**Kick-off memo: three-step incentive spirometer**

Surgical wards want a cheap breathing trainer that patients use in bed and then take home. The patient inhales through it and sees how strong the breath is. We plan 200,000 a year, at a factory cost under $1.50 complete.

**Use**
- Three steps, reached in order at 600, 900 and 1200 cc/s, each within 15%. Each is plainly reached or not, with at least 80 mm of visible movement.
- A step should drop out once the flow falls more than 25% below its rating.
- Breaths are held for 2 s or more, 10 to 15 times a session.
- Suction at 1200 cc/s stays under 2.5 kPa. A hard breath can reach 10 kPa; no joint may leak air past the indicators.
- One unit serves two people, each with their own mouth parts. These come apart by hand, under 40 N, and wash at 50 °C.
- The lips can be 250 mm from the unit.
- Between sessions the mouth end parks on the unit and comes away with under 10 N.
- There is a field of at least 40 x 12 mm for the patient's name.

**Limits**
- Without hoses: 155 mm long, 75 mm deep, 160 mm high.
- With one hose: 150 g.
- A horizontal pull of 1 N on the hose must not tip it.
- Any loose part small enough to swallow stays inside against an 80 N pull, and can't be freed without a tool.
- Hoses connect to a plain 12 mm round spigot, measured at its root within 0.2 mm and at least 10 mm long. Wards already stock hoses for it.

**Our shop**

We are an injection moulder with plastic welding. We can't make tubing, and our toolroom won't build deep cores with less than 0.25° of draft a side.

# The design

## What shows the breath

Two seconds at 1200 cc/s is 2.4 litres of air. That rules out the first idea on size alone.

| Option | At the brief's limits | Verdict |
|---|---|---|
| Cylinder and piston that measure volume | Needs 2.4 L; the whole envelope is 155 x 75 x 160 mm = 1.9 L | Too big |
| One float in a tapered tube | Smallest and cheapest, but the float hovers and the patient must read a height | No clear steps |
| Three balls in parallel tubes | Each ball is down or up; no springs | Chosen |

The tubes are 29 mm outside and 34 mm apart. Room air enters at their feet, passes the balls and leaves through ports in the roofs.

## Setting three thresholds

A ball lifts when the pressure drop across it carries its weight. The red ball is 24 mm and 1.18 g: 0.0116 N / 452 mm² = 26 Pa, or 6.5 m/s in the ring gap.

Weight alone could set the steps. With equal gaps and ports, pressure rises with the square of flow, so the third ball would weigh four times the first. At 24 mm its wall would be 4.2 mm against 0.7, and would cool about 36 times more slowly. I keep one thin wall and vary gap and port instead.

| Ball | Diameter, mass | Bore above the socket | Gap area at rest | Port | Rises (est.) | Falls (est.) |
|---|---|---|---|---|---|---|
| Red | 24 mm, 1.18 g | 25.6 mm | 61 mm² | 10 mm | 600 cc/s | 410 cc/s |
| Yellow | 24 mm, 1.18 g | 26.0 mm | 77 mm² | 5.1 mm | 915 cc/s | 490 cc/s |
| Green | 23 mm, 1.08 g | 25.7 mm | 103 mm² | 5.2 mm | 1210 cc/s | 770 cc/s |

For red, the gap passes 0.84 x 61 mm² x 6.5 m/s = 333 cc/s, and the two small ports pass about 130 cc/s each: about 600 in all. The discharge coefficients (0.84 to 0.96 in the gaps, 0.65 in the ports) are assumptions for the flow bench to settle.

The red ball shuts its port, which sends all the air through the other two tubes. If yellow shut its port too, 1200 cc/s through green's 21 mm² would take about 4.5 kPa. So a rib 3 mm deep under each of these two roofs holds the ball off its port. The 42 mm² that stay open cost about 1.2 kPa.

## Which way the bores taper

Moulded bores need draft. Cored from above, a bore widens upward, and a rising ball loses lift and hovers. Cored from below it narrows upward, so a ball that starts runs to the top. I choose that, at the toolroom's minimum of 0.25°. Over red's 94.8 mm of travel the bore closes by 0.83 mm, from 1.57 mm of clearance on the diameter to 0.74.

The price is that a raised yellow or green ball, in its tighter gap, stays up at less flow than lifted it. Red does too, but because suction holds it on its port.

## Bringing the air down to the hose

The ports open into a passage along the top. A hose connected there, about 137 mm up, would tip the 107 g unit with 1.05 N x 33 mm / 137 mm = 0.25 N. So a duct beside the first tube brings the air down to a spigot 24.5 mm above the table, where tipping takes 1.4 N.

The duct is cored from above and blind at its foot, so it needs no plug. It narrows from 8.3 x 10.6 mm to 6.4 x 8.7 mm.

The passage is closed by a trough-shaped cover. Leaked air would bypass the balls, so the cover is welded all round. Its tongue stands in a groove, whose inner wall keeps flash out of the air.

## Keeping the balls in

The tubes are open below for their cores, so the base closes them. Three seats fit inside the tube feet, and each carries a hook that catches by 0.6 mm on the sill of the back window. At 80 N the hooks bear on 3 x 5.5 x 0.6 = 10 mm², or 8 MPa. Fitting strains the 1.25 mm arms by 1.5 x 1.25 x 0.62 / 9.1² = 1.4%, which suits ABS.

The duct's web reaches down into a slot in one cheek of the base, so the base can't go on backwards.

## Two people, one body

Each person gets a hose and mouthpiece. Both hoses are one bought type: corrugated EVA, 255 mm long, with cuffs. We can't make tubing, and corrugations let it bend without kinking.

A soft insert locks in the hose's cuff and seals on the spigot with one narrow ring, so the long fit doesn't grip everywhere. Its barb alone would let go at an estimated 55 N, and the insert is small enough to swallow. So a heated collar also welds a 4 mm band of the cuff to it, between ring and barb, over a mandrel that keeps the ring in shape. At 80 N the weld carries 80 / (π x 13.6 x 4) = 0.5 MPa and the cuff's 0.4 mm wall 80 / (π x 13.7 x 0.4) = 4.6 MPa; EVA usually breaks at 10 MPa or more. The price is one more welding step for every hose. The mouthpiece is a tapered plug in the other cuff. Its bare stem parks in an open clip on a fin beside the last tube.

## Pieces and processes

| Piece | Material | Process | What it asks of the shape |
|---|---|---|---|
| Body | SAN | Injection moulding: front and back halves, slides above and below | Windows, spigot and clip draw front and back; bores draw down, duct up |
| Cover | SAN | Straight-pull moulding | 1° draft, even wall, melting ridge under the tongue |
| Base | ABS | Straight-pull moulding | Open notches; a slot under each hook for the core's blade |
| Ball halves | PP | Moulding, hot-plate weld, seam ground flush | Flat 1 mm rim with 0.2 mm to melt |
| Inserts | LDPE, which welds to EVA | Moulding, jaws free the barb; heat weld into the cuff | Soft enough to strip its ring off the core; a plain band for the weld |
| Mouthpieces | PP | Moulding: two halves, one core | Bore widens toward the lips |
| Label | PET film | Die cutting | Flat field on the base |
| Hoses | EVA | Bought | One type, used twice |

Cost decides SAN over polycarbonate, which is much dearer per kilogram in the heaviest piece. It also decides one mould for the red and yellow halves, and no gaskets.

## Assembly

1. Weld the ball halves; weld the cover to the body.
2. Turn the body over, drop in red, yellow and green, counting from the duct, and snap on the base.
3. Draw metered air to check each threshold and the balls' return.
4. Stick on the label.
5. Press the inserts into the hoses and weld them; fit the mouthpieces. Push one hose on, park its mouthpiece and pack the other beside it.

## Check against the brief

| Target | Verdict |
|---|---|
| Steps within 15% | To be tested; estimated 600, 915 and 1210 cc/s. With bore and ball each 0.1 mm off, yellow may reach 1031 against a limit of 1035 |
| Drop-out within 25% | **Missed**: estimated 32, 46 and 36% below the ratings |
| 80 mm of movement | Met: 91 mm at least (yellow) |
| Breaths held for 2 s or more | Met: no chamber fills up, so only the patient's lungs end the breath |
| Suction under 2.5 kPa | To be tested; estimated 2.2 kPa |
| No leak at 10 kPa | To be tested |
| Two people | Met: two hose sets |
| Apart by hand under 40 N | To be tested; estimated 23 N at the spigot, 20 N at the mouthpiece |
| Washing at 50 °C | To be tested |
| 250 mm reach | Met: 255 mm of hose + 50 mm of mouthpiece - 22 mm over the base = 283 mm |
| Parking under 10 N | To be tested; estimated 2 to 4 N |
| Name field | Met: 44 x 14 mm |
| Size | Met: 138 x 66 x 143 mm |
| 150 g | Met: about 116 g (body 70, base 25, cover 8, the rest 13) |
| No tipping at 1 N | Met: 1.4 N |
| Small loose parts held at 80 N, freed only with a tool | Balls: to be tested; estimated 100 N, and the hooks must be pressed in with a tool. Hose inserts: to be tested; they are welded in, and 80 N puts an estimated 0.5 MPa on the weld and 4.6 MPa on the cuff |
| 12 mm spigot | Met: 12.0 mm at the root, 12 mm long; its taper leaves 11.7 mm at the tip |
| Shop limits | Met: 0.25° in the bores; hoses bought |
| $1.50 | Not costed; served by the choices above, but not shown until the sum under "What comes next" is done |

The weld of the hose inserts is the first thing to test, since a child could choke on one that has been pulled out. The missed drop-out is the main weakness in use. A patient can start a step strongly and then ease off without seeing the ball fall. With bore and ball each 0.1 mm off, yellow's gap at the top shrinks from 45.4 to 37.7 mm², and the ball may stay up down to 490 x 37.7 / 45.4 = 407 cc/s, 45% of its rating. Less draft would help yellow and green, but the toolroom rules it out; wider gaps would help them too, but push their lift above the ratings. A smaller port would let red fall sooner, but raise the flow that lifts it. Two smaller trade-offs remain. The base stays on, so the tubes can be rinsed but not wiped inside. And a mouthpiece parked level and on edge clears the table by only 16.5 - 32.5 / 2 = 0.25 mm.

## What comes next

These three points hold up the release, and the model below has no change for the second yet:

1. Prove the weld between insert and hose cuff with an 80 N pull.
2. Ask the buyer whether a step may stay up until the flow is down to 40% of its rating, which leaves yellow's worst case a little room. If not, ball weights, gaps and ports have to be worked out anew together and tried on the flow bench, which may cost some accuracy in the lift.
3. Add up the factory cost of a complete unit: material, machine time, welding, assembly and both bought hoses. If it comes to $1.50 or more, pieces or welding steps have to go.

design.py (build123d, millimetres) builds the pieces and their assembly, and ends with product, the parts list, where each made piece names the folder of its shop programs. Its other words: bodies: what moves as one, the first standing still; joins: how the copies of a body hold; joints: a tree, each at 0 in the pose drawn; holds_by: the pair that keeps a setting, or hand, or load; flexible: thin and springy; stops: copies that meet at the end of a range; order: each copy with the way it comes from, and how far; show: about six seconds of the product at work; slack: loose by nature, but captive; beside: lies by the product; yearly: how many are made in a year; spec: the ratings, loads, sizes and flows of such a product.

FILE: design.py
"""Three-ball incentive spirometer with a spare hose."""
from math import atan2, degrees, hypot, radians, sqrt, tan

from build123d import *


WALL, DRAFT, LEAD_IN = 1.6, 1, 0.3
FIT_DRAFT = 0.7  # push fits are 1:40 cones
UP = (Align.CENTER, Align.CENTER, Align.MIN)

# Chambers, from the duct outward. Heights on body and base are from the floor.
PITCH = 34
TUBE_X = (-PITCH, 0, PITCH)
TUBE_D, ROOF_Z, SHOULDER_R = 29, 132, 4
CEILING_Z = ROOF_Z - WALL
BORE_DRAFT = 0.25  # the least that frees the polished cores; it closes the ring gap by 0.83 over a ball's travel
BORE_D, PORT_D = (25.6, 26, 25.7), (10, 5.1, 5.2)  # the balls rise at about 600, 900 and 1200 cc/s, and fall at 410, 490 and 770
SOCKET_D = 26.5  # takes the base's seat
STANDOFF_T, STANDOFF_H = 1, (0, 3, 3)  # the red ball shuts its port; ribs keep the other two off theirs
WINDOW_W, WINDOW_Z, WINDOW_H = 17, 17, 4.5  # air inlets
WEB_Z = WINDOW_Z + WINDOW_H
KEY_Z = 18  # the duct's web runs down into a slot in the first cheek, so the base fits one way only
GATE_X = ((SOCKET_D + TUBE_D) / 4 - PITCH, -(SOCKET_D + TUBE_D) / 4)  # under the first two feet
MARK_Z, MARK_R, MARK_ARC, MARK_W, MARK_DEPTH = 103, 17, 70, 0.8, 0.35

# Duct, deck and cover
DECK_X0, DECK_X1, DECK_W = -63.5, 46, 15
DECK_X, DECK_L = (DECK_X0 + DECK_X1) / 2, DECK_X1 - DECK_X0
GROOVE_W, GROOVE_H, GROOVE_WALL = 1, 1, 0.6  # takes the cover's tongue; its inner wall keeps the weld out of the air passage
TRAP_W = 0.15  # room for flash on each side of the tongue, 2.5 times what melts
DIRECTOR_H, DIRECTOR_LEAN = 0.3, 45  # ridge under the tongue that melts in the ultrasonic weld
COVER_H, COVER_WALL, COVER_END_R, COVER_EDGE_R = 10, GROOVE_W + 2 * GROOVE_WALL, 7, 1
DUCT_W, DUCT_DEPTH, DUCT_DRAFT = 11.5, DECK_W - 2 * (COVER_WALL - WALL), 0.5
DUCT_X = DECK_X0 + COVER_WALL - WALL + DUCT_W / 2
SPIGOT_D, SPIGOT_BORE, SPIGOT_L, SPIGOT_Z = 12, 9.4, 12, 24.5  # plain 12 mm hose connector
BOSS_D, BOSS_Y = 13.5, -10.5

# Rib, fin and mouthpiece clip
RIB_X, RIB_T, RIB_R = 52.5, 1.8, 6
FIN_X, FIN_TOP_Z, FIN_DROP, FIN_DEPTH = 70.5, 70, 22, 6
BRACE_Z, BRACE_H = 46, 2
CLIP_X, CLIP_Z, CLIP_T, CLIP_WALL = 64, 16.5, 5, 1.8
CLIP_D, CLIP_WAY, CLIP_GAP, CLIP_CROWN = 13.9, -30, 146, 9  # bore; way and angle of its opening; crown

# Base and label
BASE_L, BASE_W, BASE_R, BASE_H, BASE_WALL = 135, 66, 25, 8, 2
RIM_H, SLOPE_W, CREST_R = 2.5, 17, 8
SLOPE = degrees(atan2(BASE_H - RIM_H, SLOPE_W))
SEAT_Z, SEAT_H, SEAT_WALL, SEAT_LEAD_IN = 21, 12.5, 1.5, 0.5
CHEEK_W, SEAT_PLAY = 19, 0.2  # play on each side of a tube's wall
HOOK_D, HOOK_W, HOOK_LEAD, HOOK_PLAY = 27.6, 5.5, 20, 0.1  # a square hook in each back window catches by 0.6; about 20 N puts the base on
ARM_W, SLIT_W = 7, 1.2  # each hook's arm is slit from its seat
SLOT_D, SLOT_Y, SLOT_W = 25.4, 14.4, 6.2  # under each hook
POCKET = (1.2, 3.6, 0.8)  # room for the body's gate scars
REST_L = 12  # crossed ribs that carry each ball
BASE_RIB_T, BASE_RIB_Z = 1.3, 0.3  # ribs under the base
LABEL_L, LABEL_W, LABEL_T, LABEL_R, LABEL_Y = 44, 14, 0.2, 1, -24.5

# Balls
COLOURS = ("Red", "Yellow", "Green")
BALL_D, BALL_Z = (24, 24, 23), (24.5, 24.5, 22.5)
BALL_WALL, BALL_RIM = 0.7, 1  # 1.2 g for red and yellow, 1.1 g for green
MELT = 0.2  # stock on each rim that the hot plate melts away
TRAVEL = [CEILING_Z - drop - sqrt(d**2 - port**2) / 2 - MELT - z for d, port, z, drop in zip(BALL_D, PORT_D, BALL_Z, STANDOFF_H)]

# Hose, insert and mouthpiece. The soft cuffs stretch 0.3 over insert and plug
HOSE_D, HOSE_WALL, ROOT_D, RIDGE_W, RIDGES = 14.2, 0.4, 12, 2.2, 72
CUFF_L, CUFF_D, BEADS_AT, BEAD_D = 25, 14.3, (12.5, 23), 15.4
MOUTH_CUFF_D, MOUTH_CUFF_L, NECK_D, NECK_L = 13.3, 15, 11.8, 3
INSERT_D, INSERT_L, FLANGE_T = 13.8, 14, 1
INSERT_BORE = SPIGOT_D + 0.2  # clears the spigot, so that the hose pulls off by hand
RING_AT, RING_H, RING_L = 5, 0.2, 2  # ring in the insert that seals on the spigot and grips it by 0.2
BARB_H, BARB_L = 0.35, 2  # at the insert's tip
PLUG_D, PLUG_L, PLUG_LEAD_IN = 12.8, 11, (0.5, 1.5)  # the part of the stem that goes into the cuff
STEM_D, STEM_L = 13.8, 18  # the clip takes the bare stem
MOUTH_L, MOUTH_T, MOUTH_WALL = 61, 14, 1.2
MOUTH_ROWS = [(24, 21), (31, 25), (MOUTH_L, 30.5)]  # along, wide
LIP_W, LIP_L, LIP_R = 1, 4.5, 0.9

# How the hoses lie, each in its own plane: the beaded cuff starts at the origin and runs along +X.
# Both are the same stock hose, seamless and straight when free.
CUFF_Y = BOSS_Y - FLANGE_T
LOOP_SPAN = hypot(CLIP_X - DUCT_X, SPIGOT_Z - CLIP_Z)
LOOP_TILT = degrees(atan2(SPIGOT_Z - CLIP_Z, CLIP_X - DUCT_X))
PARK_YAW, PARK_ROLL, PARK_GAP = 7, 38, 4
LOOP_VIA = [(49, 3), (75, 19), (91, 55), (78, 94), (46, 114)]
LOOP_END = Pos(CUFF_Y, LOOP_SPAN) * Rot(Z=180 - PARK_YAW) * Pos(-PARK_GAP)
LOOP_PLACE = Pos(DUCT_X, CUFF_Y, SPIGOT_Z) * Rot(Y=LOOP_TILT) * Rot(Z=-90)
SPARE_VIA = [(90, 0), (145, -5), (199, -20)]
SPARE_END = Pos(247, -43) * Rot(Z=-28)
SPARE_PLACE = Pos(143, -106, MOUTH_T / 2 + LIP_W) * Rot(Z=184)
ALONG_X = Rot(Y=90) * Rot(Z=90)
LABEL_PLACE = Pos(0, LABEL_Y, RIM_H + (BASE_W / 2 + LABEL_Y) * tan(radians(SLOPE))) * Rot(X=SLOPE)


def post(place, d, length, draft, mode=Mode.ADD):
    """A round post or hole that starts at place with diameter d and narrows by its draft."""
    with Locations(place):
        return Cone(d / 2, d / 2 - length * tan(radians(draft)), length, align=UP, mode=mode)


def bore(i):
    """The room in chamber i: socket, bore and roof port."""
    with BuildPart() as room:
        post((0, 0, SEAT_Z), BORE_D[i], CEILING_Z - SEAT_Z, BORE_DRAFT)
        fillet(room.edges().sort_by(Axis.Z)[-1], SHOULDER_R - WALL)
        post((0, 0, BASE_H), SOCKET_D, SEAT_Z - BASE_H, FIT_DRAFT)
        with Locations((0, 0, CEILING_Z - STANDOFF_H[i])):
            if STANDOFF_H[i]:
                Box(TUBE_D, STANDOFF_T, STANDOFF_H[i], align=UP, mode=Mode.SUBTRACT)
            Cylinder(PORT_D[i] / 2, STANDOFF_H[i] + WALL, align=UP)
    return Pos(TUBE_X[i]) * room.part


def duct_room():
    """The passage from the deck down to the spigot, blind at its foot"""
    with BuildPart() as room:
        with BuildSketch(Plane.XY.offset(ROOF_Z)), Locations((DUCT_X, 0)):
            Rectangle(DUCT_W - 2 * WALL, DUCT_DEPTH - 2 * WALL)
        extrude(amount=SPIGOT_Z - ROOF_Z, taper=DUCT_DRAFT)
    return room.part


def spigot_room():
    """The spigot's bore, which runs into the duct."""
    tip_y = BOSS_Y - SPIGOT_L
    with BuildPart() as room:
        post(Pos(DUCT_X, tip_y, SPIGOT_Z) * Rot(X=-90), SPIGOT_BORE, DUCT_DEPTH / 2 - WALL - tip_y, DUCT_DRAFT)
    return room.part


def tube():
    """The outside of one chamber, with its inlet windows and its mark."""
    with BuildPart() as shape:
        post((0, 0, BASE_H), TUBE_D, ROOF_Z - BASE_H, BORE_DRAFT)
        fillet(shape.edges().sort_by(Axis.Z)[-1], SHOULDER_R)
        with Locations((0, 0, WINDOW_Z)):
            Box(WINDOW_W, TUBE_D + 1, WINDOW_H, align=UP, mode=Mode.SUBTRACT)
        with BuildPart(mode=Mode.SUBTRACT):
            with BuildSketch(Plane.XZ):
                with BuildLine():
                    arc = CenterArc((0, MARK_Z + MARK_R), MARK_R, -90 - MARK_ARC / 2, MARK_ARC)
                SlotArc(arc, MARK_W)
            extrude(amount=TUBE_D)
            post((0, 0, BASE_H), TUBE_D - 2 * MARK_DEPTH, ROOF_Z - BASE_H, BORE_DRAFT, Mode.SUBTRACT)
    return shape.part


def seam(inset, width):
    """A band round the joint of deck and cover, inset from their edge."""
    with BuildSketch() as band:
        Rectangle(DECK_L - 2 * inset, DECK_W - 2 * inset)
        offset(amount=-width, mode=Mode.SUBTRACT)
    return band.sketch


def body_outside():
    """The body before its cores: tubes, webs, deck, duct, spigot, fin and clip."""
    fin_x = PITCH + TUBE_D / 2 - 1  # just inside the last tube's wall
    with BuildPart() as body:
        with Locations([(x, 0) for x in TUBE_X]):
            add(tube())
        # Webs from the duct to the last tube
        with BuildSketch(Plane.XZ):
            Polygon((DUCT_X, KEY_Z), (-PITCH, KEY_Z), (-PITCH, WEB_Z), (PITCH, WEB_Z), (PITCH, ROOF_Z), (DUCT_X, ROOF_Z), align=None)
        extrude(amount=WALL / 2, both=True)
        # Deck, with a flat rim that is grooved for the cover's tongue
        with BuildSketch(Plane.XZ), Locations((DECK_X0, CEILING_Z)):
            Rectangle(DECK_L, WALL + 2 * GROOVE_H, align=Align.MIN)
        extrude(amount=DECK_W / 2, both=True, taper=DRAFT)
        split(bisect_by=Plane.XY.offset(ROOF_Z + GROOVE_H), keep=Keep.BOTTOM)
        with BuildSketch(Plane.XY.offset(ROOF_Z)), Locations((DECK_X, 0)):
            add(seam(GROOVE_WALL, GROOVE_W))
            Rectangle(DECK_L - 2 * COVER_WALL, DECK_W - 2 * COVER_WALL)
        extrude(amount=GROOVE_H, mode=Mode.SUBTRACT)
        # Duct, its round foot and the spigot
        x, y, lean = DUCT_W / 2, DUCT_DEPTH / 2, DUCT_DEPTH / 2 * tan(radians(DRAFT))
        with BuildSketch(Plane.XY.offset(CEILING_Z + 1)), Locations((DUCT_X, 0)):
            Polygon((x, 0), (x - lean, y), (lean - x, y), (-x, 0), (lean - x, -y), (x - lean, -y), align=None)
        extrude(amount=SPIGOT_Z - CEILING_Z - 1, taper=DUCT_DRAFT)
        post(Pos(DUCT_X, 0, SPIGOT_Z) * Rot(X=-90), BOSS_D, DUCT_DEPTH / 2, DRAFT)
        post(Pos(DUCT_X, 0, SPIGOT_Z) * Rot(X=90), BOSS_D, -BOSS_Y, DRAFT)
        post(Pos(DUCT_X, BOSS_Y, SPIGOT_Z) * Rot(X=90), SPIGOT_D, SPIGOT_L, FIT_DRAFT)
        chamfer(body.faces().sort_by(Axis.Y)[0].edges(), LEAD_IN)
        # Rib down the last tube
        with BuildSketch(Plane.XZ) as rib:
            Polygon((PITCH, FIN_TOP_Z), (RIB_X, FIN_TOP_Z - FIN_DEPTH), (RIB_X, ROOF_Z), (PITCH, ROOF_Z), align=None)
            fillet(rib.vertices().group_by(Axis.X)[-1].sort_by(Axis.Y)[-1], RIB_R)
        extrude(amount=RIB_T / 2, both=True)
        # Fin: a web in a frame with a diagonal brace
        with BuildSketch(Plane.XZ) as fin:
            Polygon((fin_x, WEB_Z), (FIN_X, WEB_Z), (FIN_X, FIN_TOP_Z - FIN_DROP), (fin_x, FIN_TOP_Z), align=None)
        extrude(amount=WALL / 2, both=True)
        with BuildSketch(Plane.XZ):
            add(fin.sketch_local)
            offset(amount=-WALL, kind=Kind.INTERSECTION, mode=Mode.SUBTRACT)
            Polygon((fin_x, BRACE_Z), (FIN_X, BRACE_Z - FIN_DROP), (FIN_X, BRACE_Z - FIN_DROP + BRACE_H), (fin_x, BRACE_Z + BRACE_H), align=None)
        extrude(amount=FIN_DEPTH / 2, both=True)
        # Clip with round tips, crowned inside so that the mouthpiece's stem can swivel
        with BuildSketch(Plane.XZ):
            with BuildLine():
                arc = CenterArc((CLIP_X, CLIP_Z), (CLIP_D + WALL) / 2, CLIP_WAY + CLIP_GAP / 2, 360 - CLIP_GAP)
            SlotArc(arc, CLIP_WALL)
        extrude(amount=CLIP_T / 2, both=True)
        for side in (90, -90):
            post(Pos(CLIP_X, 0, CLIP_Z) * Rot(X=side), CLIP_D, FIN_DEPTH, -CLIP_CROWN, Mode.SUBTRACT)
    return body.part


def make_body():
    with BuildPart() as body:
        add(body_outside())
        add([bore(0), bore(1), bore(2), duct_room(), spigot_room()], mode=Mode.SUBTRACT)
    return body.part


def make_cover():
    """A trough that joins the three roof ports to the duct."""
    with BuildPart() as cover:
        with BuildSketch():
            Rectangle(DECK_L, DECK_W)
        extrude(amount=COVER_H, taper=DRAFT)
        fillet(cover.edges().group_by(Axis.Z)[-1].sort_by(Axis.X)[-1], COVER_END_R)
        outside = cover.part
        offset(amount=-COVER_WALL, openings=cover.faces().sort_by(Axis.Z)[0])
        add(outside.fillet(COVER_EDGE_R, outside.faces().sort_by(Axis.Z)[-1].edges().filter_by(Axis.X)), mode=Mode.INTERSECT)
        extrude(seam(GROOVE_WALL + TRAP_W, GROOVE_W - 2 * TRAP_W), GROOVE_H, dir=(0, 0, -1))
        extrude(cover.faces().sort_by(Axis.Z)[0], DIRECTOR_H, taper=DIRECTOR_LEAN)
    return cover.part


def dome(inset):
    """The base's outer shape, or with inset the room under it."""
    with BuildPart() as shape:
        with BuildSketch():
            RectangleRounded(BASE_L - 2 * inset, BASE_W - 2 * inset, BASE_R - inset)
        extrude(amount=BASE_H - inset)
        top = shape.faces().sort_by(Axis.Z)[-1]
        chamfer(top.edges(), SLOPE_W - inset, (SLOPE_W - inset) * tan(radians(SLOPE)), reference=top)
        fillet(shape.faces().sort_by(Axis.Z)[-1].edges(), CREST_R - inset)
    return shape.part


def hook_slots():
    """Slots under the hooks, through which the mould forms their ledges."""
    with BuildPart() as slots:
        with BuildSketch(), GridLocations(PITCH, 0, 3, 1):
            Rectangle(SLOT_W, SLOT_Y, align=(Align.CENTER, Align.MIN))
        extrude(amount=WINDOW_Z + HOOK_PLAY, taper=FIT_DRAFT)
        for x in TUBE_X:
            post((x, 0, 0), SLOT_D, SEAT_Z, -FIT_DRAFT, Mode.SUBTRACT)
    return slots.part


def seat():
    """The ring in a tube's foot, notched at the windows. Its hook lets go only if it is pressed in with a tool."""
    with BuildPart() as ring:
        post((0, 0, BASE_H), SOCKET_D - 2 * SEAT_PLAY, SEAT_H, FIT_DRAFT)
        chamfer(ring.edges().sort_by(Axis.Z)[-1], SEAT_LEAD_IN)
        with BuildSketch(Plane.XY.offset(WINDOW_Z)):
            Rectangle(WINDOW_W, TUBE_D)
        extrude(amount=SEAT_H, taper=-DRAFT, mode=Mode.SUBTRACT)
        with BuildSketch(Plane.XY.offset(BASE_H)), GridLocations(ARM_W + SLIT_W, 0, 2, 1):
            Rectangle(SLIT_W, TUBE_D, align=(Align.CENTER, Align.MIN))
        extrude(amount=SEAT_H, taper=-FIT_DRAFT, mode=Mode.SUBTRACT)
        with BuildPart():
            with BuildSketch(Plane.XY.offset(WINDOW_Z)):
                Rectangle(HOOK_W, TUBE_D, align=(Align.CENTER, Align.MIN))
            extrude(amount=SEAT_H, taper=DRAFT)
            post((0, 0, WINDOW_Z), HOOK_D, BASE_H + SEAT_H - WINDOW_Z, HOOK_LEAD, Mode.INTERSECT)
        post((0, 0, BASE_H), SOCKET_D - 2 * (SEAT_PLAY + SEAT_WALL), SEAT_H, -FIT_DRAFT, Mode.SUBTRACT)
    return ring.part


def make_base():
    with BuildPart() as base:
        add(dome(0))
        with BuildSketch(Plane.XY.offset(BASE_RIB_Z)):
            Rectangle(BASE_L, BASE_RIB_T)
            with GridLocations(PITCH, 0, 4, 1):
                Rectangle(BASE_RIB_T, BASE_W)
        ribs = extrude(amount=BASE_H, taper=-FIT_DRAFT, mode=Mode.PRIVATE)
        add(dome(BASE_WALL) - ribs, mode=Mode.SUBTRACT)
        with GridLocations(PITCH, 0, 3, 1):
            add(seat())
        add(hook_slots(), mode=Mode.SUBTRACT)
        for x, d, z in zip(TUBE_X, BALL_D, BALL_Z):
            # Cheeks on both sides of the tube's foot
            with BuildSketch(Plane.XY.offset(BASE_H - 1)), Locations((x, 0)):
                Circle(TUBE_D / 2 + SEAT_PLAY + SEAT_WALL)
                Circle(TUBE_D / 2 + SEAT_PLAY, mode=Mode.SUBTRACT)
                Rectangle(2 * PITCH, CHEEK_W, mode=Mode.INTERSECT)
            extrude(amount=SEAT_Z - BASE_H + 1, taper=FIT_DRAFT)
            # Rest for the ball
            rest_z = z - d / 2 - MELT
            with BuildSketch(Plane.XY.offset(rest_z)), Locations((x, 0)), PolarLocations(0, 2, 45, 180):
                Rectangle(REST_L, BASE_RIB_T)
            extrude(amount=BASE_H - rest_z, taper=-DRAFT)
        # Slot for the body's key, and pockets under its gates
        with BuildSketch(Plane.XY.offset(KEY_Z - SEAT_PLAY)), Locations((-PITCH - TUBE_D / 2, 0)):
            Rectangle(2 * SEAT_WALL, WALL + 2 * SEAT_PLAY, align=(Align.MAX, Align.CENTER))
        extrude(amount=SEAT_H, taper=-DRAFT, mode=Mode.SUBTRACT)
        with Locations([(x, 0, BASE_H) for x in GATE_X]):
            Box(*POCKET, align=(Align.CENTER, Align.CENTER, Align.MAX), mode=Mode.SUBTRACT)
    return base.part


def make_label():
    """Self-adhesive field for the user's name."""
    with BuildPart() as label:
        with BuildSketch():
            RectangleRounded(LABEL_L, LABEL_W, LABEL_R)
        extrude(amount=LABEL_T)
    return label.part


def ball_half(d):
    """A shell with a flat, widened rim for the hot plate. The welder's two nests hold the halves in line."""
    r = d / 2
    with BuildPart() as half:
        with Locations((0, 0, MELT)):
            Sphere(r, arc_size1=0, align=None)
        Cylinder(r, MELT, align=UP)
        with BuildPart(mode=Mode.SUBTRACT):
            post((0, 0, 0), d - 2 * BALL_RIM, d, DRAFT)
            with Locations((0, 0, MELT)):
                Sphere(r - BALL_WALL, mode=Mode.INTERSECT)
    return half.part


def make_large_half():
    return ball_half(BALL_D[0])


def make_small_half():
    return ball_half(BALL_D[2])


def rim(place, d):
    """A circle across the hose."""
    return place * Wire.make_circle(d / 2, Plane((0, 0, 0), (0, 0, 1), (1, 0, 0)))


def hose_skin(via, end, inset=0):
    """The faces and the two end rims of a hose's outside, or with inset of its bore."""
    root, half, tip = ROOT_D / 2 - inset, RIDGE_W / 2 - inset, end * Pos(-CUFF_L)
    wide, narrow, cone = CUFF_D / 2 - inset, MOUTH_CUFF_D / 2 - inset, tan(radians(FIT_DRAFT))
    with BuildLine(Plane.XZ) as beaded_cuff:
        start, r = (0, wide), wide - BEADS_AT[0] * cone
        for x in BEADS_AT:
            Line(start, (x - half, r))
            start = (x + half, r)
            ThreePointArc((x - half, r), (x, BEAD_D / 2 - inset), start)
        Line(start, (CUFF_L, root))
    with BuildLine(Plane.XZ) as ridge:
        ThreePointArc((-half, root), (0, HOSE_D / 2 - inset), (half, root))
    with BuildLine(Plane.XZ) as mouth_cuff:
        Polyline((0, root), (NECK_L, NECK_D / 2 - inset), (CUFF_L - MOUTH_CUFF_L, narrow - MOUTH_CUFF_L * cone), (CUFF_L, narrow))
    # Cuffs and ridges are revolved along the path, and short bands join their roots.
    path = Spline((CUFF_L, 0), *via, tip.position, tangents=((1, 0), tip.x_axis.direction), tangent_scalars=(1, 1))
    steps = [(k + 1) / (RIDGES + 1) for k in range(RIDGES)]
    places = [Plane(path @ t, path % t, (0, 0, 1)).location for t in steps]
    rings = [(Location(), beaded_cuff), *((place, ridge) for place in places), (tip, mouth_cuff)]
    faces = [place * Face.revolve(edge, 360, Axis.X) for place, profile in rings for edge in profile.edges()]
    roots = [rim(place, 2 * root).edge() for place in (Pos(CUFF_L), *(place * Pos(x) for place in places for x in (-half, half)), tip)]
    faces += [Face.make_surface_from_curves(a, b) for a, b in zip(roots[::2], roots[1::2])]
    return faces, [rim(Location(), 2 * wide), rim(end, 2 * narrow)]

def hose(via, end):
    """A hose with its origin at the mouth's end."""
    (outside, outer_rims), (inside, inner_rims) = hose_skin(via, end), hose_skin(via, end, HOSE_WALL)
    ends = [Face(outer, [inner]) for outer, inner in zip(outer_rims, inner_rims)]
    with BuildPart() as shape:
        add(end.inverse() * Solid(Shell(outside + inside + ends)).fix())
    return shape.part


def make_hose():
    return hose(LOOP_VIA, LOOP_END)


def make_spare_hose():
    return hose(SPARE_VIA, SPARE_END)

def make_insert():
    """A soft sleeve whose barb locks in the cuff's first bead and whose ring seals on the spigot."""
    cone = tan(radians(FIT_DRAFT))
    tip_r = INSERT_D / 2 - INSERT_L * cone
    with BuildPart() as insert:
        post((0, 0, 0), INSERT_D, INSERT_L, FIT_DRAFT)
        with BuildSketch(Plane.XZ), Locations((0, INSERT_L)):
            Polygon((0, 0), (0, -BARB_L - BARB_H), (tip_r, -BARB_L - BARB_H), (tip_r + BARB_H, -BARB_L), (tip_r, 0), align=None)
        revolve(axis=Axis.Z)
        with Locations((0, 0, -FLANGE_T)):
            Cylinder(CUFF_D / 2, FLANGE_T, align=UP)
        post((0, 0, -FLANGE_T), INSERT_BORE, FLANGE_T + INSERT_L, FIT_DRAFT, Mode.SUBTRACT)
        chamfer(insert.edges().group_by(Axis.Z)[0].sort_by(SortBy.RADIUS)[0], LEAD_IN)
        with BuildSketch(Plane.XZ), Locations((INSERT_BORE / 2 - (FLANGE_T + RING_AT) * cone, RING_AT)):
            Ellipse(RING_H, RING_L / 2)
        revolve(axis=Axis.Z)
    return insert.part


def flare(d, inset=0):
    """The mouthpiece from a stem of diameter d to its mouth: the outside, or with inset the room in it."""
    with BuildPart() as shape:
        for rows in ([(STEM_L, d), *MOUTH_ROWS[:2]], MOUTH_ROWS[1:]):
            for z, wide in rows:
                thick = d + (MOUTH_T - d) * (z - STEM_L) / (MOUTH_L - STEM_L)
                with BuildSketch(Plane.XY.offset(z)):
                    Ellipse(wide / 2 - inset, thick / 2 - inset)
            loft()
    return shape.part


def mouth_room():
    """The air passage through the mouthpiece."""
    with BuildPart() as room:
        add(flare(PLUG_D, MOUTH_WALL))
        post(Pos(Z=STEM_L) * Rot(X=180), PLUG_D - 2 * MOUTH_WALL, STEM_L, FIT_DRAFT)
    return room.part


def mouth_outside():
    """The mouthpiece before its core: lip, flare, stem and plug."""
    with BuildPart() as shape:
        with BuildSketch(Plane.XY.offset(MOUTH_L)):
            Ellipse(MOUTH_ROWS[-1][1] / 2 + LIP_W, MOUTH_T / 2 + LIP_W)
        extrude(amount=-LIP_L)
        fillet(shape.edges().filter_by(GeomType.ELLIPSE), LIP_R)
        add(flare(STEM_D))
        with Locations((0, 0, PLUG_L)):
            Cylinder(STEM_D / 2, STEM_L - PLUG_L, align=UP)
        post(Pos(Z=PLUG_L) * Rot(X=180), PLUG_D, PLUG_L, FIT_DRAFT)
        tip = shape.faces().sort_by(Axis.Z)[0]
        chamfer(tip.edges(), *PLUG_LEAD_IN, reference=tip)
    return shape.part


def make_mouthpiece():
    with BuildPart() as mouthpiece:
        add(mouth_outside())
        add(mouth_room(), mode=Mode.SUBTRACT)
    return mouthpiece.part


if __name__ == "__main__":
    large, small, insert, mouthpiece = make_large_half(), make_small_half(), make_insert(), make_mouthpiece()
    red, yellow, green = ([Pos(x, 0, z) * Rot(X=turn) for turn in (0, 180)] for x, z in zip(TUBE_X, BALL_Z))
    assembly = Compound(children=[
        Location() * make_base(),  # Base-1
        Location() * make_body(),  # Body-1
        Pos(DECK_X, 0, ROOF_Z + GROOVE_H + DIRECTOR_H) * make_cover(),  # Cover-1
        LABEL_PLACE * make_label(),  # Label-1
        *[place * large for place in red],  # Red ball half
        *[place * large for place in yellow],  # Yellow ball half
        *[place * small for place in green],  # Green ball half
        LOOP_PLACE * LOOP_END * make_hose(),  # Hose-1
        SPARE_PLACE * SPARE_END * make_spare_hose(),  # Spare hose-1
        *[place * ALONG_X * insert for place in (LOOP_PLACE, SPARE_PLACE)],  # Hose insert
        LOOP_PLACE * LOOP_END * Pos(-PLUG_L) * Rot(X=PARK_ROLL) * ALONG_X * mouthpiece,  # Mouthpiece-1
        SPARE_PLACE * SPARE_END * Pos(-PLUG_L) * ALONG_X * mouthpiece,  # Mouthpiece-2
    ])

HOSE = {"bought": "corrugated EVA breathing hose 14 x 255, cuffed", "material": "EVA", "finish": "#0f8a2e plastic", "grams": 5, "flexible": True}
product = {
    "name": "Three-ball incentive spirometer",
    "yearly": 200000,
    "pieces": {
        "Base": {"folder": "base", "material": "ABS", "finish": "white plastic"},
        "Body": {"folder": "body", "material": "SAN", "finish": "clear"},
        "Cover": {"folder": "cover", "material": "SAN", "finish": "clear"},
        "Label": {"folder": "label", "material": "PET", "finish": "white plastic"},
        "Red ball half": {"folder": "large_half", "material": "PP", "finish": "#d4262c plastic"},
        "Yellow ball half": {"folder": "large_half", "material": "PP", "finish": "#ecc92a plastic"},
        "Green ball half": {"folder": "small_half", "material": "PP", "finish": "#14622e plastic"},
        "Hose": HOSE,
        "Spare hose": HOSE,
        "Hose insert": {"folder": "insert", "material": "LDPE", "finish": "white plastic", "flexible": True},
        "Mouthpiece": {"folder": "mouthpiece", "material": "PP", "finish": "white plastic"},
    },
    "bodies": {"frame": ["Base-1"], **{c: [f"{c} ball half-1", f"{c} ball half-2"] for c in COLOURS}},
    "joins": [
        ["Base-1", "Body-1", "snap"],
        ["Cover-1", "Body-1", "weld"],  # ultrasonic; drawn on its ridge, before the weld sinks it by 0.3
        ["Label-1", "Base-1", "glue"],  # its own adhesive
        *[[f"{c} ball half-1", f"{c} ball half-2", "weld"] for c in COLOURS],  # hot plate, then ground flush; drawn before the melt closes them to a sphere
        ["Hose insert-1", "Body-1", "press"],  # pushed on and pulled off by hand, as are the mouthpieces
        ["Hose insert-1", "Hose-1", "weld"],  # heated collar round the cuff; drawn as pressed in, before the melt
        ["Mouthpiece-1", "Hose-1", "press"],
        ["Mouthpiece-1", "Body-1", "snap"],
        ["Hose insert-2", "Spare hose-1", "weld"],
        ["Mouthpiece-2", "Spare hose-1", "press"],
    ],
    # Each ball is loose but captive in its tube; the breath lifts it and its weight returns it.
    "joints": [
        {"name": c, "type": "slide", "on": "frame", "moves": c, "at": [x, 0, z], "axis": [0, 0, 1], "range": [0, rise], "holds_by": "load", "slack": True}
        for c, x, z, rise in zip(COLOURS, TUBE_X, BALL_Z, TRAVEL)
    ],
    "stops": [
        *[{"joint": c, "at": 0, "between": [f"{c} ball half-2", "Base-1"]} for c in COLOURS],
        *[{"joint": c, "at": rise, "between": [f"{c} ball half-1", "Body-1"]} for c, rise in zip(COLOURS, TRAVEL)],
    ],
    "order": [
        {"put": ["Body-1"]},
        {"put": ["Cover-1"], "from": [0, 0, 1], "travel": 10},
        # The body is held upside down until the base traps the balls.
        *[step for c in COLOURS for step in (
            {"group": f"{c} ball", "steps": [{"put": [f"{c} ball half-2"]}, {"put": [f"{c} ball half-1"], "from": [0, 0, 1], "travel": 10}]},
            {"put": [f"@{c} ball"], "from": [0, 0, -1], "travel": 35},
        )],
        {"put": ["Base-1"], "from": [0, 0, -1], "travel": 20},
        {"put": ["Label-1"], "from": list(LABEL_PLACE.z_axis.direction), "travel": 3},
        {"put": ["Mouthpiece-1"], "from": list(Vector(1, 0).rotate(Axis.Y, -CLIP_WAY)), "travel": 20},
        {"group": "hose", "steps": [{"put": ["Hose-1"]}, {"put": ["Hose insert-1"], "from": [0, 1, 0], "travel": 15}]},
        {"put": ["@hose"], "from": [0, -1, 0], "travel": 20},
        {"group": "spare", "steps": [
            {"put": ["Spare hose-1"]},
            {"put": ["Hose insert-2"], "from": list(-SPARE_PLACE.x_axis.direction), "travel": 15},
            {"put": ["Mouthpiece-2"], "from": list((SPARE_PLACE * SPARE_END).x_axis.direction), "travel": 20},
        ]},
        {"put": ["@spare"], "from": [0, -1, 0], "travel": 30},
    ],
    "beside": ["Spare hose-1", "Hose insert-2", "Mouthpiece-2"],
    "show": [
        *[{"move": {c: rise}, "seconds": 1} for c, rise in zip(COLOURS, TRAVEL)],
        {"move": dict(zip(COLOURS, TRAVEL)), "seconds": 2},
        {"move": {c: 0 for c in COLOURS}, "seconds": 1},
    ],
    "spec": {
        "size": [None, None, 142],
        "grams": 150,  # at most
        "loads": [
            {"on": "Body-1", "newtons": 50, "way": [0, 1, 0], "at": [DUCT_X, BOSS_Y, SPIGOT_Z]},  # pushing the hose on
            {"in": "Body-1", "bar": 0.1},
        ],
        # Air reaches the mouth through the first chamber at rest, through the second with the red ball up, and through the last with all three balls up.
        # bar is the suction at full flow
        "flows": [
            {"of": "air", "bar": 0.02, "in": [x, -SOCKET_D / 2, WINDOW_Z + WINDOW_H / 2], "out": list((LOOP_PLACE * LOOP_END * Pos(MOUTH_L - PLUG_L - LIP_L)).position), "open": lifted}
            for x, lifted in zip(TUBE_X, ({"Red": 0}, {"Red": TRAVEL[0]}, dict(zip(COLOURS, TRAVEL))))
        ],
    },
}
